**Background**

A crop research group plants and sows trial plots on single ridges and flat beds. Holes are made by hand, which is slow and uneven. The group wants a driverless electric four-wheel robot that straddles one bed and punches planting holes in two rows. Some ridges already carry young plants.

**Goals**

- Punch pairs of holes 50 mm deep, at 7 pairs a minute, pressing with at least 400 N per hole.
- Set the rows anywhere from 170 to 400 mm apart.
- Drive at 0.9 m/s and climb 10° on soft tilled soil.
- Turn on the headland within a 2.4 m radius at the middle of the rear axle.
- Run 2 hours on a charge, at 24 V like the group's other machines.
- Carry 300 N of extra equipment on top.

**Constraints**

- Wheel tracks are 740 mm apart, centre to centre. Ridges are up to 130 mm high and 550 mm wide at the foot.
- For transport: at most 1,750 mm long, 1,300 mm wide, 1,450 mm high and 200 kg.
- Two satellite antennas with M8 studs stand at least 450 mm apart. The group's sensor brackets, made for 8 mm slots, must fit ahead of the front wheels.
- Anything a person may grab withstands a 250 N push. A tool caught in the ground while driving must not break the machine.
- Drives and electrical housings: IP54.
- It stops from a button on the machine and by radio, and restarts only after a deliberate reset.
- 20 machines a year, at about €25,000 each in parts and labour. The maker is a small metal fabrication shop, with no budget for moulds or dies and one welder.

**Design reasoning**

**What the bed and the tools ask for**

The bed fixes the outline: wheels 740 mm apart, a ridge between them, and tools that work downward in the middle. I plan on 150 kg plus 30 kg of equipment, or 1,766 N. On soft soil I take rolling resistance as a quarter of the weight, so a 10° slope asks 1,766 × (0.17 + 0.25) = about 740 N of push.

The tools set the other large load. Two at 480 N press with 960 N, which is 65 % of the empty weight of 1,470 N, so their place matters. Hung 200 mm ahead of the front axle they would be easy to reach. But they would take 960 × 1,080 / 880 = 1,180 N off front wheels that carry about 870 N. The robot would rear up. I put them between the axles, 292 mm behind the front one, where they take 640 N.

A low chassis at axle height would be stiff and simple. The raised tool points hang 135 to 285 mm above the ground, though, so its middle would have to be cut out. I choose a portal: two aluminium cross beams, 80 × 60 × 3 mm tube with undersides at 555 mm, on four legs. The wheelbase is 880 mm.

A wheel pushing at its peak of 310 N bends the frame with about 190 N m. Under each 30 mm side rail I weld a 60 × 30 mm tube. Together they form a girder of 14 cm³, stressed to 14 MPa. The tubes right under cabinet, platform and shelves have 2 mm walls. Frame tube is sawn, mostly drilled in jigs, and welded in one fixture, which suits 20 a year and one welder. One laser-cut 8 mm cheek plate serves all four corners, eight per robot.

**Four driven wheels, two of them steered**

Each wheel needs 740 × 0.21 / 4 = 39 N m. A bought 250 W brushless motor gives 0.8 N m. Through a 60:1 hypoid gearbox at 85 % that makes 40 N m, with 65 N m at peak. At 3,000 rpm the wheel turns at 50 rpm, or 1.1 m/s on a 420 mm tyre. The spring brake holds 60 N m, against 16 N m on the slope.

The motor stands upright. Laid in line behind the gearbox, its 113 mm would leave only 52 mm between left and right for young plants. Upright, the gap is 258 mm between the axle ends. Above 320 mm the motors' sockets and cables narrow it, to about 120 mm between the rear cables.

The axle runs in a turned carrier on two sealed bearings 98 mm apart. The gearbox rides on the axle, and a torque arm in a rubber bush ties it to the leg, so it adds no constraint to the bearings.

Skid steering would save the kingpins. On firm soil it must drag the wheels sideways: 0.7 × 1,766 N × 0.44 m = 544 N m, or 735 N per side over the track. Two wheels are rated for 380 N and peak at 620 N. So the front legs turn on 25 mm kingpins, joined by a tie rod. Their arms point at the middle of the rear axle, so the inner wheel turns further.

A self-locking 750 N actuator pushes the left arm. Its lever is 180 mm straight ahead but only 118 mm at one lock, which leaves 89 N m. I therefore drive the front wheels round their kingpins while steering. I estimate that this takes 170 N at the actuator, against 720 N with the wheels braked. Both figures need testing. Front legs, arms and kingpins are steel because they are welded together; the rear legs are aluminium tube.

**Punching holes at seven pairs a minute**

An electric actuator like the steering one moves at 25 mm/s. A 200 mm stroke down and up would take 16 s, under four holes a minute. Air is faster, and it yields on a stone. A 32 mm cylinder at 6 bar gives 480 N; at 2 bar it returns with 138 N, against 25 N of moving weight.

Each pair of strokes uses 3.1 l of free air. Eight a minute take 25 l, and the compressor delivers 35 l.

Each tool runs on a size 15 profile rail on a 25 × 40 mm aluminium column. The column is clamped to a crossbar and shifts 75 mm each way by hand. The dibber, of blackened C45 steel, slides in its holder by another 75 mm each way, to suit flat ground or ridges.

The hard case is a caught point. The wheels push with 760 N, 610 mm below the column's lowest screw: 464 N m. Through the screw holes the column has 4.7 cm³, so it sees about 98 MPa. At the drives' peak it is 160 MPa, still below the yield of 6061-T6. The I/O board also enables the drives only while both tools are up.

**Power, posts and covers**

Two sealed 12 V, 55 Ah lead batteries sit on plywood shelves outside the frame. Lithium would be lighter, but it costs more, and here 34 kg of battery helps to hold the tools down. The price aim decides it.

The electronics sit in a folded aluminium cabinet on rubber mounts. A filter fan moves 20 m³/h, so 75 W of heat warms the air by 11 K. The lid rests on four pillars, which carry the equipment load past the seal.

Three posts of slotted profile carry antennas and receiver, and two slotted bars reach 325 mm forward for sensor brackets. A push of 250 N on an outer post gives 131 N m, or 6.6 kN on its M8 screw. A 12 mm strip backs the beam wall there.

Skirts and guards are white polypropylene sheet, cut flat and bent warm where needed, so none needs a mould.

Front motor cables loop up beside the legs, and the tools' air tubes loop beside the cylinders. Rear motor cables enter the cabinet's rear wall. Two stop buttons, the radio stop and the charging plug's pilot contact all open one safety relay. It drops drives, steering and compressor, and vents the cylinders.

**Putting it together**

The frame is welded first. Posts and bars are then screwed on through access holes in the front beam. Legs are built on the bench with carriers, gearmotors and hubs, and hung between the cheeks. Steering, tool slides, deck, cabinet and compressor follow, then covers, batteries and wheels. For service, a wheel comes off with four nuts, and each tool slide unclamps with four screws.

**Check against the brief**

Five changes named below are still missing from the model. All five hold up its release, the stop button first.

- Ridge: met. The gearboxes clear 150 mm, and the tyres leave 638 mm between them when driving straight.
- Rows and depth: met; 150 to 450 mm apart, and points reach 65 mm below the wheel tracks.
- Press force and rate: met by calculation; 480 N, and 8 pairs a minute at 70 % compressor duty.
- Speed: met, 1.1 m/s, which leaves 18 % for wheel slip.
- Slope: to be tested. 760 N against 740 N is thin. The pieces as drawn add up to 172 kg, not 150; then the slope asks 830 N, above the rating but within the 1,240 N peak. The motors must become slightly longer ones of 1 N m, with the front cables above them led clear: 4 × 1 × 60 × 0.85 / 0.21 = 971 N, at the same speed. Their drivers must still limit each wheel to 65 N m, so that a caught tool puts no more than the 160 MPa into the column.
- Turning: met, 0.88 / tan 26° + 0.265 = 2.1 m.
- Two hours at 24 V: to be tested. 1,320 Wh allows 660 W at best, and lead gives less at that rate.
- Size: met; about 1,555 × 1,135 × 1,302 mm. Mass: met on either estimate, to be weighed.
- Antennas: met, 500 mm apart. Sensor brackets: met, 8 mm slots.
- Top load of 300 N: to be tested. The pillars carry it, but the 2 mm lid spans 420 × 320 mm between them.
- Hand push: met on the posts; to be tested on the antennas and covers, and on the forward bars. One M8 screw takes 81 N m / 15 mm = 5.4 kN there, in an unbacked 3 mm wall. It must be backed like the posts' wall, with longer screws, before that test. This backing has to go in before the cheek bolts' sleeves are welded across the beam. Missed on the stack light: a push at its top, 250 N × 0.45 m = 113 N m, puts about 224 MPa into its 6 mm bracket, beyond the sheet's yield. A thicker bracket would only pass the load to the 2 mm cabinet wall, which has 0.33 cm³ even over its full length. The light must stand on an upright of 30 mm frame tube, welded to the side rail behind the cabinet: 250 N × 0.66 m / 2.66 cm³ = 62 MPa. Its pole and screws must be tested there.
- Caught tool: met in the column; the whole slide is to be tested.
- IP54: to be tested on the cabinet, the wheel drives and the rear box, whose two cable grommets carry no rating; the converter is rated higher. Missed on the battery boxes, whose cable holes are open; the batteries in them are sealed. Glands must close the holes, and seals the lids and strap slots. Filter vents rated IP54, low and high in each box and sized for the charger, must carry off the charging gas, so that no hydrogen gathers round the fuses.
- Stops and reset: met. Both buttons are on the left; the right side has only the isolator. The rear box's button must move to its right wall, with the cables there led clear.
- Cost: not costed. Lead batteries, shared cheeks, stock tube and sheet covers serve it.

I accept two more weak spots. There is no suspension, so a wheel can go light on hard, uneven ground. And at the widest row setting and full lock, I estimate only 10 mm between front tyre and tool holder, even with the holder's corners cut off.

design.py (build123d, millimetres) builds the pieces and their assembly, and ends with product, the parts list, where each made piece names the folder of its shop programs. Its other words: bodies: what moves as one, the first standing still; joins: how the copies of a body hold; joints: a tree, each at 0 in the pose drawn; stops: copies that meet at the end of a range; loops: pins that close a linkage; couples: gears, screws, belts and cables; rolls: how it runs on the floor; cables: drawn only; order: each copy with the way it comes from, and how far; show: about six seconds of the product at work; along: threaded on before the wire is fixed; digs: goes into the ground; carries: the load of its use; yearly: how many are made in a year; spec: the ratings, loads, sizes and flows of such a product; drives: what moves each axis; tools: tool points with their payload. Part 1 of 5:

FILE: design.py
"""Field robot platform: a portal chassis on four driven wheels, steered in front, with two air-driven dibbers.

+x is forward and +y is the robot's left. Wheels count rear right, rear left, front right, front left.
"""
import math

from build123d import *


YEARLY = 20
SIDES = (-1, 1)  # right, left
FORWARD, BACK, LEFT, RIGHT, UP, DOWN = (1, 0, 0), (-1, 0, 0), (0, 1, 0), (0, -1, 0), (0, 0, 1), (0, 0, -1)

# Threads and holes
PITCH = {3: 0.5, 4: 0.7, 5: 0.8, 6: 1, 8: 1.25, 10: 1.5}
TAP_DRILL = {4: 3.3, 5: 4.2, 6: 5, 8: 6.8, 10: 8.5}
CLEAR = {3: 3.4, 4: 4.5, 5: 5.5, 6: 6.6, 8: 9, 10: 11}
CLOSE_HOLE, SUNK_HEAD = 8.2, {6: 13.44, 8: 17.92}  # an M8 bolt that locates; heads to ISO 10642
PIN_D = 6  # dowels and stop pins
RIVET_HOLE, RIVET_SINK, RIVET_L, VENT_D = 7, 1, 10, 4  # countersunk rivet nut M5; vent of a welded tube
GLAND_HOLE, BUTTON_HOLE = 20.2, 22.3  # M20 glands; 22 mm buttons to IEC 60947-5-1
CLINCH_HOLE, STANDOFF_HOLE = {4: 5.4, 6: 8.7}, 4.2  # clinch nuts, clinch standoff M3
PORT_D, PORT_PITCH, PIPE_D, PIPE_PITCH = 9.73, 0.907, 13.16, 1.337  # G1/8 and G1/4
LEAD_IN, ACCESS_HOLE = 0.5, 18  # a screw's head and washer pass the access hole

# Chassis
WHEELBASE, TRACK = 880, 740
TYRE_D, TYRE_W, LUG_H, LUGS = 420, 100, 15, 16
RIM_D, BEAD_D, RIM_W = 246, 203, 82  # rim 2.50 x 8
AXLE_Z = TYRE_D / 2
BEAM_W, BEAM_H, BEAM_L, BEAM_Z = 80, 60, 990, 585
TUBE, WALL, TUBE_R = 30, 3, 2
LIGHT_WALL = 2  # of the tubes under cabinet, platform and shelves
# A lower rail 60 x 30 runs from beam to beam, stitch-welded to its side rail. As one girder of 14 cm3 they carry a leg's moment:
# 190 N m at the drive's peak make 14 MPa, and the welds yield only beyond 4 kN on the axle
LOWER_RAIL_L = WHEELBASE - BEAM_W
SLEEVE_D, SLEEVE_HOLE = 19.8, 20  # crush sleeves, welded into the beams and dressed flush
BEAM_BOTTOM, BEAM_TOP = BEAM_Z - BEAM_H / 2, BEAM_Z + BEAM_H / 2
RAIL_Y, RAIL_Z, RAIL_X = 290, BEAM_TOP + TUBE / 2, (-530, 480)
RAIL_TOP, RAIL_OUT = BEAM_TOP + TUBE, RAIL_Y + TUBE / 2
CROSS_L = 2 * RAIL_Y - TUBE
CURTAIN_TUBE_X, CROSS_X = RAIL_X[0] + TUBE / 2, (-140, -40, 380)
SHELF_X, SHELF_SPAN, SHELF_Z, SHELF_REACH = 5, 370, 420, 540
SHELF_RAIL_Y = (365, SHELF_REACH - TUBE / 2)
PLATFORM_Y, PLATFORM_Z, PLATFORM_X = 110, 725, (-562, -125)
PLATFORM_TOP = PLATFORM_Z + TUBE / 2
SHEET, BRACKET_T, HEAVY_T, PLATE_T = 2, 3, 6, 10
BRACKET_R, HEAVY_R = 4, 9

# Legs and cheeks
LEG_Y, LEG_W, LEG_D, LEG_FOOT, LEG_STEEL_R = 265, 80, 60, 55, 5
CHEEK_T, CHEEK_WIDE, CHEEK_NARROW, CHEEK_FORK = 8, 160, 68, 42  # the fork passes the lower rail and its weld
CHEEK_UP, CHEEK_SHOULDER, CHEEK_KNEE, CHEEK_DOWN = 23, 40, 90, 165  # from the beam's axis
CHEEK_BEAM_HOLES = [(-60, 0), (60, 0)]
CHEEK_LEG_HOLES = [(u, v) for v in (-110, -148) for u in (-19, 19)]
CHEEK_PINS, HEAD_PIN_L, HEAD_PIN_SEAT = [(0, -102), (0, -156)], 20, 16  # they set a steering head's camber
EASED_HOLE = 6.2  # the upper dowel locates; the lower one, in this hole, only stops the head from turning

# Wheel drive, along the axle from the leg's outer face
AXLE_D, AXLE_BODY, AXLE_IN, AXLE_SHOULDER, AXLE_END = 25, 30, -166, 97, 128
SLIP = 0.04  # off a shaft that a hub slides on
AXLE_SEAT, FIXED_BORE, FLOAT_BORE = 25.01, 51.98, 47.01  # k5 under both bearings; N7 round the fixed one, H7 round the one that floats
NUT_THREAD, NUT_PITCH, RELIEF_D, RELIEF_W = 16, 1.5, 13.6, 3
OUTER_BEARING, INNER_BEARING = (25, 52, 15), (25, 47, 12)  # 6205 and 6005, both sealed
OUTER_AT, INNER_AT = 32, -64.5
CARRIER_IN, CARRIER_OUT, CARRIER_FLANGE_D, CARRIER_FLANGE_T, CARRIER_NOSE_D = -65, 59, 104, 12, 68
SPIGOT_D, SPIGOT_PLAY = 60, 0.1  # the spigot sits in both walls of the leg
CARRIER_SCREWS, CARRIER_ACCESS = (50, 70), 14  # they go in through the inboard wall, clamp the outboard one, and are set with thread lock
CLIP_D, CLIP_T, CLIP_SLOT = 55, 2, 2.15  # DIN 472, bore 52
AXLE_CLIP_D, AXLE_CLIP_T, AXLE_CLIP_SLOT = 23.9, 1.2, 1.3  # DIN 471, shaft 25
SEAL_AT, SEAL_W = 51.5, 7
FLINGER_D, FLINGER_L, FLINGER_T = 68, 15, 2
HUB_D, HUB_T, HUB_L, PILOT_D, STUD_PCD = 125, 10, 24, 50, 100  # rim: 4 x M10 on 100, pilot 50
BOSS_D, BOSS_L, HUB_WINDOW, HUB_WINDOW_PCD = 42, 12, 30, 86
HUB_AT = OUTER_AT + OUTER_BEARING[2] + FLINGER_L + BOSS_L
DISC_T = 3
KEY_W, KEY_H, KEY_DEEP, KEY_HUB = 8, 7, 4, 3.3  # DIN 6885
HUB_WASHER, KINGPIN_WASHER = (17, 40, 6), (17, 30, 3)  # their nuts are tightened to 50 N m
GEAR_W, GEAR_OFFSET, GEAR_INPUT, GEAR_RATIO, HOLLOW_L = 85, 50, 80, 60, 95
GEAR_SPIGOT, GEAR_PCD, GEAR_TAP = 70, 85, 14  # face of a size 50 gearbox
# The gearbox rides on the axle between two circlips; only its torque arm, in a rubber bush, ties it to the leg.
GEAR_GAP, GEAR_FLOAT = 11, 0.2
GEAR_AT = -LEG_D - GEAR_GAP - GEAR_W / 2
AXLE_CLIPS = (INNER_AT, GEAR_AT - HOLLOW_L / 2 - GEAR_FLOAT)  # the outboard flanks of their grooves
HUB_KEY, GEAR_KEY = (79, 32), (GEAR_AT, 50)  # middle, length; 72 MPa on the hub's flank at 65 N m
TORQUE_REACH, TORQUE_T, TORQUE_PLAY = 110, 5, 0.4
TORQUE_OUTLINE = [(-52, 22), (-22, 52), (22, 52), (52, 22), (TORQUE_REACH + 18, 18)]
TORQUE_BUSH, TORQUE_SLEEVE_D = (20, 14, 17), 16  # bush: outside, its shell's length, its core's
M8_WASHER, M10_WASHER = (8.4, 16, 1.6), (10.5, 20, 2)  # ISO 7089
MOTOR_D, MOTOR_L, MOTOR_FLANGE, MOTOR_FLANGE_T, MOTOR_HOLES = 76, 70, 80, 8, 64
BRAKE_D, BRAKE_L, RELEASE_REACH, ENCODER_D, ENCODER_L = 70, 28, 95, 56, 15
WHEEL_TURNS = (0, 0, -15, 0)

# Steering
STEER_POSE = 6
ARM_TOP = 382
ARM_OUTLINE = [(44, -34), (44, 34), (-80, 34), (-191, 75), (-202, 46), (-44, -34)]
ARM_TIE, ARM_PUSH = (-140, 42), (-180, 54)  # on the line to the middle of the rear axle
KINGPIN_D, KINGPIN_PLAY, COLLAR_D, KINGPIN_TAIL = 25, 0.04, 34, 18
HEAD_Z, HEAD_H, HEAD_TAP = 410, 85, 20
KING_BUSH = (25, 28, 21.5, 35, 1.5)  # bore, outside, length, flange, its thickness
END_PLAY, NIPPLE_TAP = 0.4, 8
KINGPIN_COLLAR = HEAD_Z - KING_BUSH[4] - ARM_TOP
KINGPIN_SHOULDER = HEAD_Z + HEAD_H + KING_BUSH[4] + END_PLAY - ARM_TOP
KINGPIN_END = KINGPIN_SHOULDER + 26
TIE_CENTRES = 2 * (LEG_Y - ARM_TIE[1])
TIE_AF, TIE_TAP, EYE_REACH, BALL_W, BALL_SPACER = 16, 25, 30, 14, 3
PUSH_SHORT, PUSH_STROKE, PUSH_TRAVEL, PUSH_Z = 280, 150, 70, 405  # the actuator has a ball eye at each end
ANCHOR = (WHEELBASE / 2 + ARM_PUSH[0], LEG_Y - ARM_PUSH[1] - PUSH_SHORT - PUSH_STROKE / 2)
ANCHOR_W, ANCHOR_EDGE, ANCHOR_NOTCH = 60, 17, (22, 34)  # a tube 60 x 30, whose walls hold the bolt in double shear
ANCHOR_CONE, PUSH_CONE = (22, (TUBE - 2 * WALL - BALL_W) / 2), (20, PUSH_Z - ARM_TOP - BALL_W / 2)  # steel spacers: foot, height

# Slotted profiles, slot 8
PROFILE, CORE_D, SLOT_LIP, CORE_TAP, SLOT_NUT_L = 40, 6.8, 4.5, 24, 22
PROFILE_SLOT = [(20, 4.1), (15.5, 4.1), (15.5, 10), (12, 10), (7.8, 5.5)]
PROFILE_VOID = [(17.5, 17.5), (17.5, 12.5), (10.5, 12.5), (5, 7)]
BAR, BAR_L, BAR_Y, BAR_Z = 30, 325, 155, 570
BAR_SLOT = [(15, 4.1), (12.8, 4.1), (12.8, 8.2), (10, 8.2), (6, 4.2)]

# Tool slides
CROSSBAR_X, CROSSBAR_W = 15, 40  # a tube 60 x 40, welded between the lower rails
TOOL_Y, TOOL_SHIFT, STROKE, INDEX_PITCH = 150, 75, 200, 25
SLIDE_W, SLIDE_H, SLIDE_T, SLIDE_NOTCH = 88, 104, 12, (14, 25)  # notch: width, its floor from the middle
GLIDE = (8.2, 12, 39)  # nylon rollers, shorter than the crossbar is wide, so that the screws squeeze it
SLIDE_CLAMPS, CLAMP_BAR = (66, BEAM_H + GLIDE[1] + 0.4), (20, 96, 10)
STOP_Y, STOP_L = [TOOL_Y + way * (TOOL_SHIFT + SLIDE_NOTCH[1] + PIN_D / 2) for way in SIDES], 50
COLUMN_W, COLUMN_D, COLUMN_Z, COLUMN_TOP = 25, 40, 220, 643
COLUMN_SCREWS, COLUMN_TAP, TOP_SCREWS = (-40, -10, 20), 15, (10, 30)  # from the crossbar's axis; from the column's back
GUIDE_W, GUIDE_L, GUIDE_PITCH, GUIDE_SINK, GUIDE_TAP = 15, 400, 60, 5.3, 8  # profile rail size 15, ISO 12090
RUNNER_W, RUNNER_H, RUNNER_L, RUNNER_HOLES, RUNNER_TAP, RUNNER_Z = 34, 28, 72, 26, 5, (458, 582)
CARRIAGE_W, CARRIAGE_T, CARRIAGE_L, CARRIAGE_Z = 50, 16, 240, 362
HOLDER_L, HOLDER_H, HOLDER_SCREWS, HOLDER_TAP, TOE_L, TOE_T = 35, 50, (36, 34), 12, 80, 12
TOE_CORNER = 20  # cut off at 45 degrees: a steered front tyre passes here
DIBBER_OUT, CYL_OUT = 17, 64  # axes ahead of the carriage
TOP_T, TOP_L = 15, 173
CYL_SIDE, CYL_CAP, CYL_HOLES, CYL_TAP, CYL_L, ROD_OUT = 47, 16, 32.5, 12, 44 + STROKE, 7  # ISO 21287, bore 32
CYL_Z = COLUMN_TOP - CYL_L  # 25 over the raised holder's toe: the gap that a finger needs
JOINT_D, JOINT_STUD = 22, 11
DIBBER_D, DIBBER_L, DIBBER_CONE, DIBBER_TIP, DIBBER_FLAT, TICK = 25, 285, 60, 4, 1.5, (1.1, 0.5)
TIP_Z, DEPTH_SET = 210, 75  # the raised point is set between 135 and 285: for level ground, or for ridges to 160
LEVER_Z, LEVER_STUD, LEVER_L = CARRIAGE_Z + HOLDER_H / 2, 20, 63
SLIDE_X = CROSSBAR_X + CROSSBAR_W / 2
COLUMN_X = SLIDE_X + SLIDE_T
GUIDE_X = COLUMN_X + COLUMN_D
HOLDER_X = GUIDE_X + RUNNER_H + CARRIAGE_T
VALVE_Y, VALVE_PITCH, VALVE_SCREWS, MANIFOLD = 85, 30, 104, (60, 120, 25)  # under the front beam, with its throttles forward

# Posts and what they carry
POST_X, POST_Y, POST_TOP, MID_POST_TOP = 451, 250, 1140, 1110
POSTS_Y, POST_KNOB_Z = (-POST_Y, 0, POST_Y), (1005, 1065)
STRIP_W, STRIP_T, STRIP_L, BOND_Z = 70, 12, 560, 850  # the strip backs the beam's wall under the posts
STRIP_WINDOW = (44, 150)  # one between each two posts
FOOT_W, FOOT_H, FOOT_REACH, FOOT_SCREW = 30, 34, 34, 22
ANTENNA_D, ANTENNA_H = 27, 62
PUCK_X, PUCK_SCREWS, PUCK_PLATE = 52, 40, (-20, 85, 60)  # plate: from, to, width
RECEIVER_X, RECEIVER_SCREWS, RECEIVER_PLATE = 20, 100, (-20, 56, 124)

# Deck, skirts and panels
DECK_X, DECK_EAR_X, DECK_EAR_Y, DECK_SCREW_X = (-75, 428), (205, 361), 345, (-62, 160, 290, 412)
DECK_TOP, DECK_WINDOW = RAIL_TOP + SHEET, ((-15, 235), (-255, 255))  # the tool slides run in the window
GUARD_X, GUARD_L, GUARD_Y, GUARD_REACH, GUARD_DROP, GUARD_R, GUARD_SCREW_Y, GUARD_SCREWS = 283, 160, 366, 58, 170, 12, 326, 126
GUARD_WASHER = (6.4, 18, 1.6)  # ISO 7093
SKIRT_T, SKIRT_TOP = 1.5, 643
SKIRT_OUTLINE = [(-376, SKIRT_TOP), (-376, 370), (-260, 200), (-200, 200), (-200, 440), (200, 440), (200, SKIRT_TOP)]
SKIRT_SCREW_X = (-360, -225, -85, 55, 180)
FLAP_OUTLINE = [(-486, SKIRT_TOP), (-530, SKIRT_TOP), (-531, 560), (-549, 486), (-590, 415), (-631, 377), (-700, 265), (-653, 230), (-561, 365),
                (-497, 380), (-497, 612), (-486, 612)]
FLAP_SCREW_X = (-520, -497)
CURTAIN = (385, 183, 300, 42, 55)  # width, drop, radius, sweep, tail
TRAILING_FLAP = (210, 83, 190, 85, 45)
CURTAIN_Y, TRAILING_Y = 107.5, -195
CURTAIN_SCREW_Y, TRAILING_SCREW_Y = (-60, 100, 260), (-260, -130)
PANEL_Y, PANEL_FLANGE, PANEL_SCREW, PANEL_R = 430, 36, 22, 2
PANEL_OUTLINE = [(-223, 0), (-223, -200), (-205, -220), (188, -220), (197, -133), (223, -65), (232, -20), (232, 0)]
BOARD_T, BOARD_L, BOARD_Y, BOARD_R, SLOT_R = 12, 330, (335, 548), 4, 2.5

# Batteries
BOX_Y, BOX_FLOOR, BOX_MOUTH, BOX_H, BOX_WALL = 445, (312, 200), (334, 222), 178, 3
BOX_SCREWS, BOX_Z = 270, SHELF_Z + TUBE / 2 + BOARD_T
BATTERY, TERMINAL = (229, 138, 210), (90, 45)  # 12 V 55 Ah
STRAP_W, STRAP_T, STRAP_Y, STRAP_SLOT = 25, 1.5, -15, (6, 30)
LUG_T, FUSE_REACH = 2, 30
STRAP_X = (BATTERY[0] + STRAP_T) / 2
CHOCK = (296, 20, 12)  # one on each side of a battery

# Cabinet
CAB_X, CAB_L, CAB_W, CAB_Z, LID_TOP, LID_LIP, LID_GAP = 172, 490, 560, 665, 870, 15, 1  # the lid has 11 to sway before the posts
CAB_R, CORNER_GAP, CORNER_BEAD = 2, 0.2, 8
MOUNT_Y, MOUNT_H, MOUNT_D, MOUNT_WASHER = 160, 20, 25, (6.4, 17, 3)
MOUNTS = [(x, side * MOUNT_Y) for x in CROSS_X[1:] for side in SIDES]
SPACER_H, BACK_PLATE = 6, (450, 510)
BACK_TOP = CAB_Z + SHEET + SPACER_H + SHEET
PILLAR_AF, PILLAR_TAP = 12, 16
SEAL_T, SEAL_BAND, SEAL_SQUEEZE, SEAL_WASHER = 10, 12, 3.5, (6.7, 11, 1)
CAB_H = LID_TOP - SHEET - SEAL_T + SEAL_SQUEEZE - CAB_Z
ISOLATOR_AT, ISOLATOR_PLATE, ISOLATOR_KNOB = (4, 745), 96, 84
BUS_AT, BUS_SCREWS = (10, 835), (92, 20)
FAN_AT, FAN, FAN_SCREWS, FAN_HOLE = (197, 751), 92, 82.5, 85
GRILLE_PLATE, GRILLE, GRILLE_PITCH, GRILLE_HOLE = (114, 98), 7, 11.5, 9
OUTLET_AT, OUTLET_T = (180, 790), 12  # the cooling air leaves through the left wall
VENT_AT, VENT_PLATE, VENT_HOLES, VENT_PITCH, VENT_HOLE = (215, 70), (130, 180), (7, 5), (14, 22), 8
COVER_AT, COVER_PLATE, COVER_HOLE = (362, 190), (104, 130), 20
EARTH_AT, EARTH_BLOCK, EARTH_SCREWS = (343, 687), (44, 30, 12), [(0, 9), (-15, -9), (15, -9)]
STOP_AT, RESET_AT = (320, 790), (378, 790)  # on the left wall
FLOOR_GLANDS = [(325, side * y) for y in (150, 100) for side in SIDES]
GLAND_ROOM = 40
REAR_GLANDS = [(-235, 755), (-190, 835), (-190, 775)] + [(-120 + 45 * k, 810) for k in range(5)] + [(side * 145, 720) for side in SIDES]
FRONT_GLAND, LEFT_GLAND = (-190, 720), (30, 800)
DRIVER_AT, DRIVER_SCREWS = [(60, 0), (280, 0)], (60, 133)
COMPUTER_AT, COMPUTER_SCREWS = (120, 190), (162, 70)
CONTACTOR_AT, CONTACTOR_SCREWS = (95, -150), 76
FUSES_AT, FUSES_SCREWS = (225, -140), 104
CHARGE_FUSE_AT, CHARGE_FUSE_SCREWS = (10, -190), 52
RELAY_AT, DIN_L, DIN_SCREWS = (270, 200), 80, 56
PCB_AT, PCB, PCB_T, PCB_SCREWS, PCB_HOLE, STANDOFF_H = (170, 0), (100, 140), 1.6, (90, 130), 3.2, 8
PCB_PLUGS = {"supply": (-30, -58), "steering supply": (0, -58), "actuator": (26, -60), "valves": (-40, -18), "fan": (-40, 40),
             "compressor": (-40, 22), "light": (-28, 58), "computer": (26, 58), "drivers": (42, 46)}
LIGHT_AT, LIGHT_Z, LIGHT_D, LIGHT_BASE, LIGHT_POLE, TIER, LIGHT_PCD = (-58, 330), 850, 39, 84, 316, 39, 60
LIGHT_BRACKET, LIGHT_BOLTS, LIGHT_WAY = (84, 92, 100), [(u, v) for u in (3, 29) for v in (-35, -85)], 12  # bracket: width, reach, drop
TABLET_AT, TABLET, SCREEN = (35, 105), (200, 270, 22), (152, 208)
CHARGE_AT, CHARGE_PLUG, CHARGE_SCREWS = (160, 684), (48, 30, 16), 19  # the charger comes in from the front
TAPE_X, TAPE_Z, TAPE_W = 280, 757, 45

# Rear platform
TANK_X, TANK_Z, TANK_D, TANK_L, TANK_FEET = -283, 880, 170, 340, 150
REAR_BOX_X, REAR_BOX, REAR_LID, REAR_FEET = -395, (110, 400, 275), 30, (-547, -383)
REAR_FOOT_T = 8  # the box's feet take the push of a hand
REAR_GLAND_Z, REAR_GLAND_X = (196, 92), -62
GROMMETS, GROMMET_HOLE = [(-80, 222), (-30, 45)], 10
CONVERTER, CONVERTER_Y, CONVERTER_SCREWS = (100, 45, 150), -395, (50, 80)
UPRIGHT_H, UPRIGHT_REACH, UPRIGHT_SCREW, UPRIGHT_SCREWS = 140, 50, 33, 44


# ---------------------------------------------------------------- features that the pieces share
SUB = Mode.SUBTRACT
ON_BASE = (Align.CENTER, Align.CENTER, Align.MIN)
SECTION = {"X": Plane.YZ, "Y": Plane.ZX, "Z": Plane.XY}


def grid(dx, dy, centre=(0, 0)):
    """The corners of a rectangle of holes."""
    return [(centre[0] + u * dx / 2, centre[1] + v * dy / 2) for u in SIDES for v in SIDES]


def ring_of(d, count, first=45):
    """Places on a pitch circle."""
    return [(d / 2 * math.cos(math.radians(first + k * 360 / count)), d / 2 * math.sin(math.radians(first + k * 360 / count))) for k in range(count)]


def slab(x, y, z, r=0, mode=Mode.ADD):
    """A block between the limits x, y and z, its upright edges rounded to r."""
    with BuildSketch(Plane.XY.offset(min(z))) as plan:
        with Locations((sum(x) / 2, sum(y) / 2)):
            size = abs(x[1] - x[0]), abs(y[1] - y[0])
            RectangleRounded(*size, r) if r else Rectangle(*size)
    extrude(plan.sketch, amount=abs(z[1] - z[0]), mode=mode)


def about(size, centre=0):
    return centre - size / 2, centre + size / 2


def peg(at, along, d, length, mode=Mode.ADD):
    with Locations(Plane(at, z_dir=along)):
        Cylinder(d / 2, length, align=ON_BASE, mode=mode)


def drilled(holes):
    """Holes, each given as mouth, direction, diameter and depth."""
    for hole in holes:
        peg(*hole, mode=SUB)


def tapped(holes):
    """Blind threads, each drilled three pitches deeper."""
    for at, along, d, depth in holes:
        drilled([(at, along, d, depth), (at, along, TAP_DRILL[d], depth + 3 * PITCH[d])])


def sunk(at, along, d, size=LEAD_IN):
    """The lead-in chamfer at a bore's mouth."""
    with Locations(Plane(at, z_dir=along)):
        Cone(d / 2 + size, d / 2 - size, 2 * size, align=ON_BASE, mode=SUB)


def rivet_seats(seats):
    """Countersunk holes for rivet nuts, each given as mouth and direction."""
    for at, along in seats:
        drilled([(at, along, RIVET_HOLE, WALL + 1)])
        sunk(at, along, RIVET_HOLE, RIVET_SINK)


def countersunk(holes):
    """Holes for countersunk screws, each given as mouth, direction, thread and depth."""
    for at, along, d, depth in holes:
        drilled([(at, along, CLEAR[d], depth)])
        with Locations(Plane(at, z_dir=along)):
            Cone(SUNK_HEAD[d] / 2, d / 2, (SUNK_HEAD[d] - d) / 2, align=ON_BASE, mode=SUB)


def spun(profile, plane=Plane.XZ, mode=Mode.ADD):
    """A profile of (radius, height) points, revolved about the plane's upright axis."""
    with BuildSketch(plane) as half:
        with BuildLine():
            Polyline(*profile, close=True)
        make_face()
    revolve(half.sketch, axis=Axis(plane.origin, plane.y_dir), mode=mode)


def prism(outline, plane, length, r=0, mode=Mode.ADD):
    """An outline with its corners rounded to r, extruded along the plane's normal."""
    with BuildSketch(plane) as face:
        with BuildLine():
            Polyline(*outline, close=True)
        make_face()
        if r:
            fillet(face.vertices(), r)
    extrude(face.sketch, amount=length, dir=plane.z_dir, mode=mode)


def hexagon(af, z, height, mode=Mode.ADD, plane=Plane.XY):
    with BuildSketch(plane.offset(z)) as face:
        RegularPolygon(af / 2, 6, major_radius=False)
    extrude(face.sketch, amount=height, mode=mode)


def box_tube(axis, w, h, ends, r=TUBE_R, wall=WALL):
    """A length of rectangular tube along an axis."""
    with BuildSketch(SECTION[axis].offset(ends[0])) as section:
        RectangleRounded(w, h, r)
        RectangleRounded(w - 2 * wall, h - 2 * wall, r - wall, mode=SUB) if r > wall else Rectangle(w - 2 * wall, h - 2 * wall, mode=SUB)
    extrude(section.sketch, amount=ends[1] - ends[0])


def angle(plane, a, b, t, r, width):
    """A sheet bent square: its outer corner on the plane's origin, legs a and b along the plane's axes."""
    with BuildSketch(plane) as section:
        with BuildLine():
            Polyline((0, r + t), (0, b), (t, b), (t, r + t))
            RadiusArc((t, r + t), (r + t, t), -r)
            Polyline((r + t, t), (a, t), (a, 0), (r + t, 0))
            RadiusArc((r + t, 0), (0, r + t), r + t)
        make_face()
    extrude(section.sketch, amount=width / 2, both=True)


def tray(length, width, height):
    """A sheet with four sides folded up."""
    bend = CAB_R + SHEET
    slab(about(length - 2 * bend), about(width - 2 * bend), (0, SHEET))
    for turn, (reach, span) in zip((0, 90, 180, 270), [(length, width), (width, length)] * 2):
        side = Plane(Rot(0, 0, turn) * Plane((-reach / 2, 0, 0), x_dir=FORWARD, z_dir=RIGHT).location)
        angle(side, 2 * bend, 2 * bend, SHEET, CAB_R, span - 2 * bend)
        wide = span - 2 * (SHEET + CORNER_GAP)
        prism([(0, bend + 1), (SHEET, bend + 1), (SHEET, height), (0, height)], side.offset(-wide / 2), wide)


def mirrored(half):
    """An outline that is symmetric about its first axis."""
    return half + [(u, -v) for u, v in reversed(half)]


def quarter_turns(points, count):
    return [(-v, u) for u, v in quarter_turns(points, count - 1)] if count else points


def profile_outline(size, slot, sides):
    """A square section with broken corners and a slot in the given sides."""
    corner = [(size / 2, size / 2 - 1.5), (size / 2 - 1.5, size / 2)]
    groove = [(u, -v) for u, v in slot] + slot[::-1]
    return [p for k in range(4) for p in quarter_turns((groove if k in sides else []) + corner, k)]


POST_SECTION = profile_outline(PROFILE, PROFILE_SLOT, (0, 2))
POST_VOIDS = [quarter_turns(PROFILE_VOID + [(-u, v) for u, v in reversed(PROFILE_VOID)], k) for k in (0, 2)]
BAR_SECTION = profile_outline(BAR, BAR_SLOT, range(4))


def slotted(outline, voids, length):
    """A length of slotted profile along z."""
    prism(outline, Plane.XY, length)
    for void in voids:
        prism(void, Plane.XY, length, mode=SUB)
    drilled([((0, 0, 0), UP, CORE_D, length)])


# ---------------------------------------------------------------- welded frame
BEAM_CHEEK_HOLES = [((-BEAM_W / 2, side * (LEG_Y + u), v), FORWARD, SLEEVE_HOLE, BEAM_W) for side in SIDES for u, v in CHEEK_BEAM_HOLES]
# The screws of bars and posts go in through the opposite wall.
FRONT_BEAM_HOLES = ([((way * BEAM_W / 2, side * BAR_Y, BAR_Z - BEAM_Z), (-way, 0, 0), d, 2 * WALL) for side in SIDES
                     for way, d in zip(SIDES, (ACCESS_HOLE, CLEAR[8]))]
                    + [((POST_X - WHEELBASE / 2, y, way * BEAM_H / 2), (0, 0, -way), d, 2 * WALL) for y in POSTS_Y
                       for way, d in zip(SIDES, (ACCESS_HOLE, CLEAR[8]))])
FRONT_BEAM_SEATS = [((0, y, -BEAM_H / 2), UP) for y in about(VALVE_SCREWS, VALVE_Y)]
REAR_BEAM_SEATS = [((x, CONVERTER_Y + UPRIGHT_SCREW, BEAM_H / 2), DOWN) for x in about(UPRIGHT_SCREWS)]
SKIRT_SEATS = [[((x, side * TUBE / 2, 0), (0, -side, 0)) for x in SKIRT_SCREW_X + FLAP_SCREW_X] for side in SIDES]
DECK_SEATS = [((x, 0, TUBE / 2), DOWN) for x in DECK_SCREW_X + (POST_X,)]
SIDE_RAIL_SEATS = SKIRT_SEATS[0] + SKIRT_SEATS[1] + DECK_SEATS  # one rail serves both sides
LOWER_RAIL_HOLES = [((0, 0, -BEAM_H / 2), UP, VENT_D, 2 * WALL)]
MOUNT_WAYS = list(zip(SIDES, (ACCESS_HOLE, CLEAR[6])))  # a rubber mount's screw goes in through the lower wall
CROSS_TUBE_HOLES = [((0, y, way * TUBE / 2), (0, 0, -way), d, 2 * WALL) for y in about(2 * MOUNT_Y) for way, d in MOUNT_WAYS]
CURTAIN_TUBE_SEATS = [((-TUBE / 2, y, 0), FORWARD) for y in TRAILING_SCREW_Y + CURTAIN_SCREW_Y]
STEER_TUBE_HOLES = [((0, 0, -TUBE / 2), UP, VENT_D, 2 * WALL)]
OUTRIGGER_SEATS = [((0, PANEL_Y - PANEL_SCREW - RAIL_OUT, -TUBE / 2), UP)]
SHELF_RAIL_SEATS = [((x, 0, TUBE / 2), DOWN) for x in about(BOX_SCREWS)]
PLATFORM_RAIL_HOLES = [((x, 0, way * TUBE / 2), (0, 0, -way), d, 2 * WALL) for x in about(TANK_FEET, TANK_X) for way, d in MOUNT_WAYS]
PLATFORM_RAIL_SEATS = [((x, 0, TUBE / 2), DOWN) for x in REAR_FEET]
HANGER_L, OUTRIGGER_L, SHELF_RAIL_L = BEAM_BOTTOM - SHELF_Z + TUBE / 2, SHELF_REACH - RAIL_OUT, SHELF_SPAN - TUBE
RISER_L = PLATFORM_Z - TUBE / 2 - RAIL_TOP
RISER_HOLES = [((-TUBE / 2, 0, RISER_L / 2), FORWARD, VENT_D, 2 * WALL)]  # vent for welding


def make_beam_sleeve():
    with BuildPart() as sleeve:
        Cylinder(SLEEVE_D / 2, BEAM_W, align=ON_BASE)
        chamfer(sleeve.edges().filter_by(GeomType.CIRCLE), 2 * LEAD_IN)  # room for the weld
        Hole(CLOSE_HOLE / 2)
    return sleeve.part


def make_front_beam():
    with BuildPart() as beam:
        box_tube("Y", BEAM_H, BEAM_W, about(BEAM_L))
        drilled(BEAM_CHEEK_HOLES + FRONT_BEAM_HOLES)
        rivet_seats(FRONT_BEAM_SEATS)
    return beam.part


def make_rear_beam():
    with BuildPart() as beam:
        box_tube("Y", BEAM_H, BEAM_W, about(BEAM_L))
        drilled(BEAM_CHEEK_HOLES)
        rivet_seats(REAR_BEAM_SEATS)
    return beam.part


def make_side_rail():
    with BuildPart() as rail:
        box_tube("X", TUBE, TUBE, RAIL_X)
        rivet_seats(SIDE_RAIL_SEATS)
    return rail.part


def make_lower_rail():
    with BuildPart() as rail:
        box_tube("X", TUBE, BEAM_H, about(LOWER_RAIL_L))
        drilled(LOWER_RAIL_HOLES)
    return rail.part


def make_cross_tube():
    with BuildPart() as tube:
        box_tube("Y", TUBE, TUBE, about(CROSS_L), wall=LIGHT_WALL)
        drilled(CROSS_TUBE_HOLES)
    return tube.part


def make_curtain_tube():
    with BuildPart() as tube:
        box_tube("Y", TUBE, TUBE, about(CROSS_L), wall=LIGHT_WALL)
        rivet_seats(CURTAIN_TUBE_SEATS)
    return tube.part


def make_steering_tube():
    with BuildPart() as tube:
        box_tube("Y", TUBE, TUBE, about(CROSS_L))
        drilled(STEER_TUBE_HOLES)
    return tube.part


def make_hanger():
    with BuildPart() as tube:
        box_tube("Z", TUBE, TUBE, (-HANGER_L, 0))
    return tube.part


def make_outrigger():
    with BuildPart() as tube:
        box_tube("Y", TUBE, TUBE, (0, OUTRIGGER_L))
        rivet_seats(OUTRIGGER_SEATS)
    return tube.part


def make_shelf_rail():
    with BuildPart() as tube:
        box_tube("X", TUBE, TUBE, about(SHELF_RAIL_L), wall=LIGHT_WALL)
        rivet_seats(SHELF_RAIL_SEATS)
    return tube.part


def make_riser():
    with BuildPart() as tube:
        box_tube("Z", TUBE, TUBE, (0, RISER_L), wall=LIGHT_WALL)
        drilled(RISER_HOLES)
    return tube.part


def make_platform_rail():
    with BuildPart() as tube:
        box_tube("X", TUBE, TUBE, PLATFORM_X, wall=LIGHT_WALL)
        drilled(PLATFORM_RAIL_HOLES)
        rivet_seats(PLATFORM_RAIL_SEATS)
    return tube.part


# ---------------------------------------------------------------- legs and wheel hubs
LEG_BORE = SPIGOT_D + SPIGOT_PLAY
CARRIER_HOLES = grid(*CARRIER_SCREWS)
LEG_HOLES = [((x, -LEG_D / 2, z), LEFT, CLEAR[8], LEG_D) for x, z in CARRIER_HOLES + [(0, TORQUE_REACH)]]
LEG_ACCESS = [((x, -LEG_D / 2, z), LEFT, CARRIER_ACCESS, WALL) for x, z in CARRIER_HOLES]
TORQUE_SEAT = ((0, -LEG_D / 2, TORQUE_REACH), LEFT, TORQUE_SLEEVE_D, WALL)  # in the inboard wall
CHEEK_HOLES, CHEEK_SEATS, CHEEK_EASED = [[((u, v, CHEEK_T / 2), DOWN, d, CHEEK_T) for u, v in places] for d, places in
                                         ((CLOSE_HOLE, CHEEK_BEAM_HOLES), (PIN_D, CHEEK_PINS[:1]), (EASED_HOLE, CHEEK_PINS[1:]))]
REAR_LEG_HOLES = [((-LEG_W / 2, u, BEAM_Z + v - AXLE_Z), FORWARD, CLEAR[8], LEG_W) for u, v in CHEEK_LEG_HOLES]
REAR_LEG_ENDS, FRONT_LEG_ENDS = (-LEG_FOOT, BEAM_BOTTOM - AXLE_Z), (-LEG_FOOT, ARM_TOP - PLATE_T - AXLE_Z)
CLIP_AT = OUTER_AT + OUTER_BEARING[2]
CARRIER_TAPS = [((x, y, 0), UP, 8, CARRIER_FLANGE_T) for x, y in CARRIER_HOLES]
STUD_HOLES = [((x, y, 0), UP, 10, HUB_T) for x, y in ring_of(STUD_PCD, 4)]
HUB_WINDOWS = [((x, y, 0), UP, HUB_WINDOW, HUB_T) for x, y in ring_of(HUB_WINDOW_PCD, 4, 0)]
GEAR_HOLES, TORQUE_SLEEVE_L = ring_of(GEAR_PCD, 4, 0), LEG_D - WALL
TORQUE_HOLES = [((x, y, TORQUE_T), DOWN, CLEAR[8], TORQUE_T) for x, y in GEAR_HOLES]
TORQUE_EYE = [((TORQUE_REACH, 0, TORQUE_T), DOWN, TORQUE_BUSH[0], TORQUE_T)]
INNER_SHOULDER = INNER_AT + INNER_BEARING[2]


def threaded_end(shoulder, end):
    """Profile of a shaft's M16 x 1.5 end with its relief."""
    return [(RELIEF_D / 2, shoulder), (RELIEF_D / 2, shoulder + RELIEF_W), (NUT_THREAD / 2, shoulder + RELIEF_W),
            (NUT_THREAD / 2, end - 1), (NUT_THREAD / 2 - 1, end), (0, end)]


def leg_bore():
    """The hub carrier's two seats, in line; +y is outboard."""
    drilled([((0, -LEG_D / 2, 0), LEFT, LEG_BORE, LEG_D), TORQUE_SEAT] + LEG_HOLES + LEG_ACCESS)
    for side in SIDES:
        sunk((0, side * LEG_D / 2, 0), (0, -side, 0), LEG_BORE)


def make_cheek():
    flank = [(CHEEK_WIDE / 2, CHEEK_UP), (CHEEK_WIDE / 2, -CHEEK_SHOULDER), (CHEEK_NARROW / 2, -CHEEK_KNEE), (CHEEK_NARROW / 2, -CHEEK_DOWN)]
    (inner, outer), floor = about(CHEEK_FORK, RAIL_Y - LEG_Y), (TUBE - CHEEK_FORK - BEAM_H) / 2
    fork = [(inner, CHEEK_UP), (inner, floor), (outer, floor), (outer, CHEEK_UP)]
    with BuildPart() as cheek:
        prism(flank + [(-u, v) for u, v in reversed(flank)] + fork, Plane.XY.offset(-CHEEK_T / 2), CHEEK_T, r=6)
        drilled(CHEEK_HOLES + CHEEK_SEATS + CHEEK_EASED)
        with Locations(*CHEEK_LEG_HOLES):
            Hole(CLEAR[8] / 2)
    return cheek.part


def make_rear_leg():
    with BuildPart() as leg:
        box_tube("Z", LEG_W, LEG_D, REAR_LEG_ENDS)
        leg_bore()
        drilled(REAR_LEG_HOLES)
    return leg.part


def make_front_leg():
    with BuildPart() as leg:
        box_tube("Z", LEG_W, LEG_D, FRONT_LEG_ENDS, LEG_STEEL_R)
        leg_bore()
    return leg.part


def make_hub_carrier():
    seat, bore = FIXED_BORE / 2, FLOAT_BORE / 2
    with BuildPart() as carrier:
        spun([(bore + LEAD_IN, CARRIER_IN), (SPIGOT_D / 2 - 1, CARRIER_IN), (SPIGOT_D / 2, CARRIER_IN + 1), (SPIGOT_D / 2, 0),
              (CARRIER_FLANGE_D / 2 - LEAD_IN, 0), (CARRIER_FLANGE_D / 2, LEAD_IN), (CARRIER_FLANGE_D / 2, CARRIER_FLANGE_T - LEAD_IN),
              (CARRIER_FLANGE_D / 2 - LEAD_IN, CARRIER_FLANGE_T), (CARRIER_NOSE_D / 2, CARRIER_FLANGE_T), (CARRIER_NOSE_D / 2, CARRIER_OUT - 1),
              (CARRIER_NOSE_D / 2 - 1, CARRIER_OUT), (seat + LEAD_IN, CARRIER_OUT), (seat, CARRIER_OUT - LEAD_IN), (seat, OUTER_AT),
              (bore, OUTER_AT), (bore, CARRIER_IN + LEAD_IN)])
        drilled([((0, 0, CLIP_AT), UP, CLIP_D, CLIP_SLOT)] + CARRIER_TAPS)
    return carrier.part


def make_axle():
    seat, slip, body = AXLE_SEAT / 2, (AXLE_D - SLIP) / 2, AXLE_BODY / 2
    grooves = [[(slip, z - AXLE_CLIP_SLOT), (AXLE_CLIP_D / 2, z - AXLE_CLIP_SLOT), (AXLE_CLIP_D / 2, z)] for z in AXLE_CLIPS]
    with BuildPart() as axle:
        spun([(0, AXLE_IN), (slip - 1, AXLE_IN), (slip, AXLE_IN + 1), *grooves[1], (slip, AXLE_CLIPS[1]), *grooves[0],
              (seat, INNER_AT), (seat, INNER_SHOULDER),
              (body - LEAD_IN, INNER_SHOULDER), (body, INNER_SHOULDER + LEAD_IN), (body, OUTER_AT - LEAD_IN), (body - LEAD_IN, OUTER_AT),
              (seat, OUTER_AT),
              (seat, CLIP_AT), (slip, CLIP_AT), (slip, AXLE_SHOULDER - LEAD_IN), (slip - LEAD_IN, AXLE_SHOULDER),
              *threaded_end(AXLE_SHOULDER, AXLE_END)])
        with BuildSketch(Plane.ZX.offset(AXLE_D / 2 - KEY_DEEP)):
            for middle, length in (HUB_KEY, GEAR_KEY):
                with Locations((middle, 0)):
                    SlotOverall(length, KEY_W)
        extrude(amount=KEY_DEEP, mode=SUB)
    return axle.part


def make_flinger():
    bore, sleeve = AXLE_D / 2, AXLE_BODY / 2
    with BuildPart() as flinger:
        spun([(bore + LEAD_IN, 0), (sleeve - LEAD_IN, 0), (sleeve, LEAD_IN), (sleeve, FLINGER_L - FLINGER_T), (FLINGER_D / 2, FLINGER_L - FLINGER_T),
              (FLINGER_D / 2, FLINGER_L), (bore, FLINGER_L), (bore, LEAD_IN)])
    return flinger.part


def make_hub():
    bore, boss, rim, pilot = AXLE_D / 2, BOSS_D / 2, HUB_D / 2, (PILOT_D - SPIGOT_PLAY) / 2
    with BuildPart() as hub:
        spun([(bore + LEAD_IN, -BOSS_L), (boss - LEAD_IN, -BOSS_L), (boss, LEAD_IN - BOSS_L), (boss, 0), (rim - LEAD_IN, 0), (rim, LEAD_IN),
              (rim, HUB_T - LEAD_IN), (rim - LEAD_IN, HUB_T), (pilot, HUB_T), (pilot, HUB_L - 1), (pilot - 1, HUB_L), (bore + LEAD_IN, HUB_L),
              (bore, HUB_L - LEAD_IN), (bore, LEAD_IN - BOSS_L)])
        slab((0, bore + KEY_HUB), about(KEY_W), (-BOSS_L, HUB_L), mode=SUB)
        drilled(STUD_HOLES + HUB_WINDOWS)
    return hub.part


def make_torque_arm():
    with BuildPart() as arm:
        prism(mirrored(TORQUE_OUTLINE), Plane.XY, TORQUE_T, r=12)
        Hole((GEAR_SPIGOT + TORQUE_PLAY) / 2)
        drilled(TORQUE_HOLES + TORQUE_EYE)
    return arm.part


def make_torque_sleeve():
    """Passes the leg's inboard wall and seats on the outboard one, so that the bolt doesn't crush the tube."""
    with BuildPart() as sleeve:
        Cylinder((TORQUE_SLEEVE_D - SLIP) / 2, TORQUE_SLEEVE_L, align=ON_BASE)
        chamfer(sleeve.edges().filter_by(GeomType.CIRCLE), LEAD_IN)
        Hole(CLOSE_HOLE / 2)
    return sleeve.part


# ---------------------------------------------------------------- steering
HEAD_TAPS = [((side * LEG_W / 2, u, BEAM_Z + v - HEAD_Z), (-side, 0, 0), 8, HEAD_TAP) for side in SIDES for u, v in CHEEK_LEG_HOLES]
HEAD_SEATS = [((side * LEG_W / 2, u, BEAM_Z + v - HEAD_Z), (-side, 0, 0), PIN_D, HEAD_PIN_SEAT) for side in SIDES for u, v in CHEEK_PINS]
GREASE_WAY = ((0, LEG_D / 2, HEAD_H / 2), RIGHT)  # into the room between the bushes
TIE_L = TIE_CENTRES - 2 * EYE_REACH
TIE_TAPS = [((0, 0, side * TIE_L / 2), (0, 0, -side), 10, TIE_TAP) for side in SIDES]  # right-hand, left-hand: turning the rod sets the toe
ARM_HOLES = [((*at, PLATE_T / 2), DOWN, 10, PLATE_T) for at in (ARM_TIE, ARM_PUSH)]
ANCHOR_ENDS, ANCHOR_HOLES = (-ANCHOR_EDGE, BEAM_TOP - PUSH_Z), [((-TUBE / 2, 0, 0), FORWARD, 10, TUBE)]


def make_steering_arm():
    with BuildPart() as arm:
        prism(ARM_OUTLINE, Plane.XY.offset(-PLATE_T / 2), PLATE_T, r=8)
        Hole(KINGPIN_D / 2 + 0.1)
        drilled(ARM_HOLES)
    return arm.part


def make_kingpin():
    tail, pin, collar = KINGPIN_D / 2, (KINGPIN_D - KINGPIN_PLAY) / 2, COLLAR_D / 2
    with BuildPart() as kingpin:
        spun([(0, -KINGPIN_TAIL), (tail - 1, -KINGPIN_TAIL), (tail, 1 - KINGPIN_TAIL), (tail, 0), (collar, 0), (collar, KINGPIN_COLLAR),
              (pin, KINGPIN_COLLAR),
              (pin, KINGPIN_SHOULDER - 1), (pin - 1, KINGPIN_SHOULDER), *threaded_end(KINGPIN_SHOULDER, KINGPIN_END)])
    return kingpin.part


def make_steering_head():
    with BuildPart() as head:
        Box(LEG_W, LEG_D, HEAD_H, align=ON_BASE)
        Hole(KING_BUSH[1] / 2)
        sunk((0, 0, 0), UP, KING_BUSH[1], 1)
        sunk((0, 0, HEAD_H), DOWN, KING_BUSH[1], 1)
        tapped(HEAD_TAPS)
        drilled(HEAD_SEATS + [(*GREASE_WAY, 6, NIPPLE_TAP), (*GREASE_WAY, TAP_DRILL[6], LEG_D / 2)])
    return head.part


def make_tie_rod():
    with BuildPart() as rod:
        hexagon(TIE_AF, -TIE_L / 2, TIE_L)
        tapped(TIE_TAPS)
    return rod.part


def make_actuator_bracket():
    """Hangs from the steering tube; the actuator's eye comes in through the notch."""
    width, height = ANCHOR_NOTCH
    with BuildPart() as bracket:
        box_tube("Z", TUBE, ANCHOR_W, ANCHOR_ENDS)
        with BuildSketch(Plane.ZX.offset(ANCHOR_W / 2 - WALL)):
            with Locations((-ANCHOR_EDGE, 0)):
                SlotOverall(2 * height, width)
        extrude(amount=WALL, mode=SUB)
        drilled(ANCHOR_HOLES)
    return bracket.part


# ---------------------------------------------------------------- tool slides
SETTINGS = {reach: range(-reach, reach + 1, INDEX_PITCH) for reach in (TOOL_SHIFT, DEPTH_SET)}
CROSSBAR_PINS = [((CROSSBAR_W / 2, side * y, 0), BACK, PIN_D, CROSSBAR_W) for side in SIDES for y in STOP_Y]
# The slide plate's inboard edge is read against these holes, which also vent the tube.
CROSSBAR_MARKS = [((CROSSBAR_W / 2, side * (TOOL_Y - SLIDE_W / 2 + shift), -BEAM_H / 4), BACK, VENT_D, 2 * WALL) for side in SIDES
                  for shift in SETTINGS[TOOL_SHIFT]]
SLIDE_HOLES = [((x, y, 0), UP, CLEAR[8], SLIDE_T) for x, y in grid(*SLIDE_CLAMPS)]
SLIDE_SINKS = [((0, y, 0), UP, 8, SLIDE_T) for y in COLUMN_SCREWS]
CLAMP_TAPS = [((0, y, 0), DOWN, 8, CLAMP_BAR[2]) for y in about(SLIDE_CLAMPS[1])]
COLUMN_L = COLUMN_TOP - COLUMN_Z
GUIDE_HOLES = list(range(GUIDE_L % GUIDE_PITCH // 2, GUIDE_L, GUIDE_PITCH))
COLUMN_TAPS = ([((0, 0, BEAM_Z + z - COLUMN_Z), FORWARD, 8, COLUMN_TAP) for z in COLUMN_SCREWS]
               + [((COLUMN_D, 0, z), BACK, 4, GUIDE_TAP) for z in GUIDE_HOLES] + [((x, 0, COLUMN_L), DOWN, 6, CYL_TAP) for x in TOP_SCREWS])
TOP_FIXINGS = [(x, 0) for x in TOP_SCREWS] + grid(CYL_HOLES, CYL_HOLES, (HOLDER_X + CYL_OUT - COLUMN_X, 0))
TOP_SINKS = [((x, y, TOP_T), DOWN, 6, TOP_T) for x, y in TOP_FIXINGS]
RUNNER_FIXINGS = [p for z in RUNNER_Z for p in grid(RUNNER_HOLES, RUNNER_HOLES, (0, z - CARRIAGE_Z))]
HOLDER_FIXINGS = grid(*HOLDER_SCREWS, (0, HOLDER_H / 2))
CARRIAGE_HOLES = [((0, y, z), BACK, CLEAR[d], CARRIAGE_T) for d, places in ((4, RUNNER_FIXINGS), (6, HOLDER_FIXINGS)) for y, z in places]
HOLDER_BORE = DIBBER_D + SPIGOT_PLAY
HOLDER_TAPS = [((0, y, z), FORWARD, 6, HOLDER_TAP) for y, z in HOLDER_FIXINGS]
LEVER_TAPS = [((DIBBER_OUT, side * CARRIAGE_W / 2, HOLDER_H / 2), (0, -side, 0), 8, CARRIAGE_W / 2 - 10) for side in SIDES]  # for either hand
TOE_TAPS = [((CYL_OUT, 0, TOE_T), DOWN, 8, TOE_T)]
FLAT_ENDS = about(2 * DEPTH_SET + 8, LEVER_Z - TIP_Z)  # they stop the dibber on the lever's M8 stud
TICKS = [CARRIAGE_Z + HOLDER_H - TIP_Z + drop for drop in SETTINGS[DEPTH_SET]]  # read at the holder's top


def make_crossbar():
    with BuildPart() as bar:
        box_tube("Y", BEAM_H, CROSSBAR_W, about(CROSS_L))
        drilled(CROSSBAR_PINS + CROSSBAR_MARKS)
    return bar.part


def make_slide_plate():
    """Lies on the crossbar; the floors of its notches meet the stop pins."""
    width, floor = SLIDE_NOTCH
    with BuildPart() as plate:
        with BuildSketch():
            RectangleRounded(SLIDE_W, SLIDE_H, 5)
            with Locations(*[(x, 0) for x in about(SLIDE_W)]):
                RectangleRounded(SLIDE_W - 2 * floor, width, 3, mode=SUB)
        extrude(amount=SLIDE_T)
        drilled(SLIDE_HOLES)
        countersunk(SLIDE_SINKS)
    return plate.part


def make_clamp_bar():
    with BuildPart() as bar:
        slab(about(CLAMP_BAR[0]), about(CLAMP_BAR[1]), (-CLAMP_BAR[2], 0))
        drilled(CLAMP_TAPS)
    return bar.part


def make_column():
    with BuildPart() as column:
        slab((0, COLUMN_D), about(COLUMN_W), (0, COLUMN_L))
        tapped(COLUMN_TAPS)
    return column.part


def make_top_plate():
    """The cylinder hangs from it."""
    with BuildPart() as plate:
        slab((0, TOP_L), about(CARRIAGE_W), (0, TOP_T))
        countersunk(TOP_SINKS)
    return plate.part


def make_carriage():
    with BuildPart() as carriage:
        slab((-CARRIAGE_T, 0), about(CARRIAGE_W), (0, CARRIAGE_L))
        drilled(CARRIAGE_HOLES)
    return carriage.part


def make_tool_holder():
    """The dibber slides in its bore, and the cylinder pushes on its toe."""
    with BuildPart() as holder:
        slab((0, HOLDER_L), about(CARRIAGE_W), (0, HOLDER_H))
        slab((HOLDER_L, TOE_L), about(CARRIAGE_W), (0, TOE_T))
        chamfer(holder.edges().filter_by(Axis.Z).group_by(Axis.X)[-1], TOE_CORNER)
        drilled([((DIBBER_OUT, 0, 0), UP, HOLDER_BORE, HOLDER_H)] + LEVER_TAPS + TOE_TAPS)
        sunk((DIBBER_OUT, 0, 0), UP, HOLDER_BORE)
        tapped(HOLDER_TAPS)
    return holder.part

def make_dibber():
    """Stands on its point; the clamp lever bears on the flat."""
    r, (width, depth) = DIBBER_D / 2, TICK
    ticks = [p for z in TICKS for p in ((r, z), (r - depth, z), (r - depth, z + width), (r, z + width))]
    with BuildPart() as dibber:
        spun([(0, 0), (DIBBER_TIP / 2, 0), (r, DIBBER_CONE), *ticks, (r, DIBBER_L - 1), (r - 1, DIBBER_L), (0, DIBBER_L)])
        slab(about(DIBBER_D), (r - DIBBER_FLAT, r), FLAT_ENDS, mode=SUB)
    return dibber.part


# ---------------------------------------------------------------- posts and bars
POST_L, MID_POST_L = POST_TOP - BEAM_TOP, MID_POST_TOP - BEAM_TOP
POST_SEATS = [((0, -PROFILE / 2, TUBE + FOOT_SCREW), LEFT)]
STRIP_HOLES = [((POST_X - WHEELBASE / 2, y, 0), DOWN, CLEAR[8], STRIP_T) for y in POSTS_Y]


def core_threads(*ends):
    return [((0, 0, z), DOWN if z else UP, 8, CORE_TAP) for z in ends]


def make_post():
    with BuildPart() as post:
        slotted(POST_SECTION, POST_VOIDS, POST_L)
        drilled(core_threads(0, POST_L))
        rivet_seats(POST_SEATS)
    return post.part


def make_middle_post():
    with BuildPart() as post:
        slotted(POST_SECTION, POST_VOIDS, MID_POST_L)
        drilled(core_threads(0, MID_POST_L))
    return post.part


def make_post_strip():
    with BuildPart() as strip:
        slab(about(STRIP_W), about(STRIP_L), (-STRIP_T, 0), 4)
        for y in about(POST_Y):
            slab(about(STRIP_WINDOW[0]), about(STRIP_WINDOW[1], y), (-STRIP_T, 0), 12, SUB)
        drilled(STRIP_HOLES)
    return strip.part


def make_forward_bar():
    with BuildPart() as bar:
        slotted(BAR_SECTION, [], BAR_L)
        drilled(core_threads(0))
    return bar.part


def make_post_foot():
    with BuildPart() as foot:
        angle(Plane.XZ, FOOT_REACH, FOOT_H, BRACKET_T, BRACKET_R, FOOT_W)
        drilled([((0, 0, FOOT_SCREW), FORWARD, CLEAR[5], BRACKET_T), ((RAIL_Y - POST_Y - PROFILE / 2, 0, 0), UP, CLEAR[5], BRACKET_T)])
    return foot.part


def make_post_cap():
    with BuildPart() as cap:
        slab(about(PROFILE), about(PROFILE), (0, BRACKET_T), 3)
        Hole(CLEAR[8] / 2)
    return cap.part


def make_antenna_plate():
    with BuildPart() as plate:
        slab(PUCK_PLATE[:2], about(PUCK_PLATE[2]), (0, BRACKET_T), 6)
        Hole(CLEAR[8] / 2)
        with Locations(*[(PUCK_X, y) for y in about(PUCK_SCREWS)]):
            Hole(CLEAR[4] / 2)
    return plate.part


def make_receiver_plate():
    with BuildPart() as plate:
        slab(RECEIVER_PLATE[:2], about(RECEIVER_PLATE[2]), (0, BRACKET_T), 6)
        Hole(CLEAR[8] / 2)
        with Locations(*[(RECEIVER_X, y) for y in about(RECEIVER_SCREWS)]):
            Hole(CLEAR[4] / 2)
    return plate.part


# ---------------------------------------------------------------- deck, skirts, panels and shelves
GUARD_FIXINGS = [(x, side * GUARD_SCREW_Y) for side in SIDES for x in about(GUARD_SCREWS, GUARD_X)]
DECK_SCREWS = [(x, side * RAIL_Y) for side in SIDES for x in DECK_SCREW_X]
BOX_FIXINGS = [(x, y - BOX_Y) for x in about(BOX_SCREWS) for y in SHELF_RAIL_Y]
CHOCK_HOLES = [((x, 0, CHOCK[2]), DOWN, CLEAR[5], CHOCK[2]) for x in about(BOX_SCREWS)]


def make_deck():
    half = [(DECK_X[0], RAIL_OUT), (DECK_EAR_X[0], RAIL_OUT), (DECK_EAR_X[0], DECK_EAR_Y), (DECK_EAR_X[1], DECK_EAR_Y), (DECK_EAR_X[1], RAIL_OUT),
            (DECK_X[1], RAIL_OUT)]
    with BuildPart() as deck:
        prism(mirrored(half), Plane.XY, SHEET, r=5)
        slab(*DECK_WINDOW, (0, SHEET), 12, SUB)
        for d, places in ((CLEAR[5], DECK_SCREWS), (MOUNT_D + 3, MOUNTS), (GLAND_ROOM, FLOOR_GLANDS), (CLINCH_HOLE[6], GUARD_FIXINGS)):
            with Locations(*places):
                Hole(d / 2)
    return deck.part


def make_front_guard():
    with BuildPart() as guard:
        angle(Plane.XZ, GUARD_REACH, GUARD_DROP, SHEET, GUARD_R, GUARD_L)
        fillet(guard.edges().filter_by(Axis.X).group_by(Axis.Z)[-1], 10)
        drilled([((GUARD_Y - GUARD_SCREW_Y, y, 0), UP, CLEAR[6], SHEET) for y in about(GUARD_SCREWS)])
    return guard.part


def make_side_skirt():
    with BuildPart() as skirt:
        prism(SKIRT_OUTLINE, Plane.XY.offset(-SKIRT_T / 2), SKIRT_T, r=8)
        with Locations(*[(x, RAIL_Z) for x in SKIRT_SCREW_X]):
            Hole(CLEAR[5] / 2)
    return skirt.part


def make_side_flap():
    with BuildPart() as flap:
        prism(FLAP_OUTLINE, Plane.XY.offset(-SKIRT_T / 2), SKIRT_T, r=3)
        with Locations(*[(x, RAIL_Z) for x in FLAP_SCREW_X]):
            Hole(CLEAR[5] / 2)
    return flap.part


def trailing_sheet(width, drop, radius, sweep, tail, screws):
    """A sheet that hangs from its upper edge and curves back."""
    a = math.radians(sweep)
    bend = [(r * math.cos(a) - radius, -drop - r * math.sin(a)) for r in (radius, radius - SKIRT_T)]
    ends = [(x - tail * math.sin(a), z - tail * math.cos(a)) for x, z in bend]
    with BuildSketch(Plane.XZ) as section:
        with BuildLine():
            Polyline((-SKIRT_T, -drop), (-SKIRT_T, 0), (0, 0), (0, -drop))
            RadiusArc((0, -drop), bend[0], radius)
            Polyline(bend[0], *ends, bend[1])
            RadiusArc(bend[1], (-SKIRT_T, -drop), SKIRT_T - radius)
        make_face()
    extrude(section.sketch, amount=width / 2, both=True)
    drilled([((0, y, RAIL_Z - SKIRT_TOP), BACK, CLEAR[5], SKIRT_T) for y in screws])


def make_rear_curtain():
    with BuildPart() as curtain:
        trailing_sheet(*CURTAIN, [y - CURTAIN_Y for y in CURTAIN_SCREW_Y])
    return curtain.part


def make_trailing_flap():
    with BuildPart() as flap:
        trailing_sheet(*TRAILING_FLAP, [y - TRAILING_Y for y in TRAILING_SCREW_Y])
    return flap.part


def make_right_panel():
    start, end, bend = PANEL_OUTLINE[0][0], PANEL_OUTLINE[-1][0], PANEL_R + SHEET
    with BuildPart() as panel:
        angle(Plane(((start + end) / 2, 0, 0), x_dir=LEFT, z_dir=BACK), PANEL_FLANGE, 2 * bend, SHEET, PANEL_R, end - start)
        prism([(x, min(z, -bend)) for x, z in PANEL_OUTLINE], Plane.XZ.offset(-SHEET), SHEET)
        drilled([((x, PANEL_SCREW, 0), DOWN, CLEAR[5], SHEET) for x in about(SHELF_SPAN, SHELF_X)])
    return panel.part


def make_left_panel():
    with BuildPart() as panel:
        add(mirror(make_right_panel(), about=Plane.XZ, mode=Mode.PRIVATE))
    return panel.part


def strap_slots(z):
    for x in about(2 * STRAP_X):
        slab(about(STRAP_SLOT[0], x), about(STRAP_SLOT[1], STRAP_Y), z, SLOT_R, SUB)


def make_shelf():
    with BuildPart() as shelf:
        slab(about(BOARD_L), [y - BOX_Y for y in BOARD_Y], (-BOARD_T, 0), BOARD_R)
        with Locations(*BOX_FIXINGS):
            Hole(CLEAR[5] / 2)
        strap_slots((-BOARD_T, 0))
    return shelf.part


def make_battery_chock():
    with BuildPart() as chock:
        Box(*CHOCK, align=ON_BASE)
        drilled(CHOCK_HOLES)
    return chock.part


# ---------------------------------------------------------------- cabinet; its pieces take x and y from the robot's middle
CAB_REAR, CAB_FRONT = about(CAB_L, CAB_X)
PILLAR_L = LID_TOP - SHEET - BACK_TOP
PILLAR_TAPS = [((0, 0, 0), UP, 6, PILLAR_TAP), ((0, 0, PILLAR_L), DOWN, 6, PILLAR_TAP)]
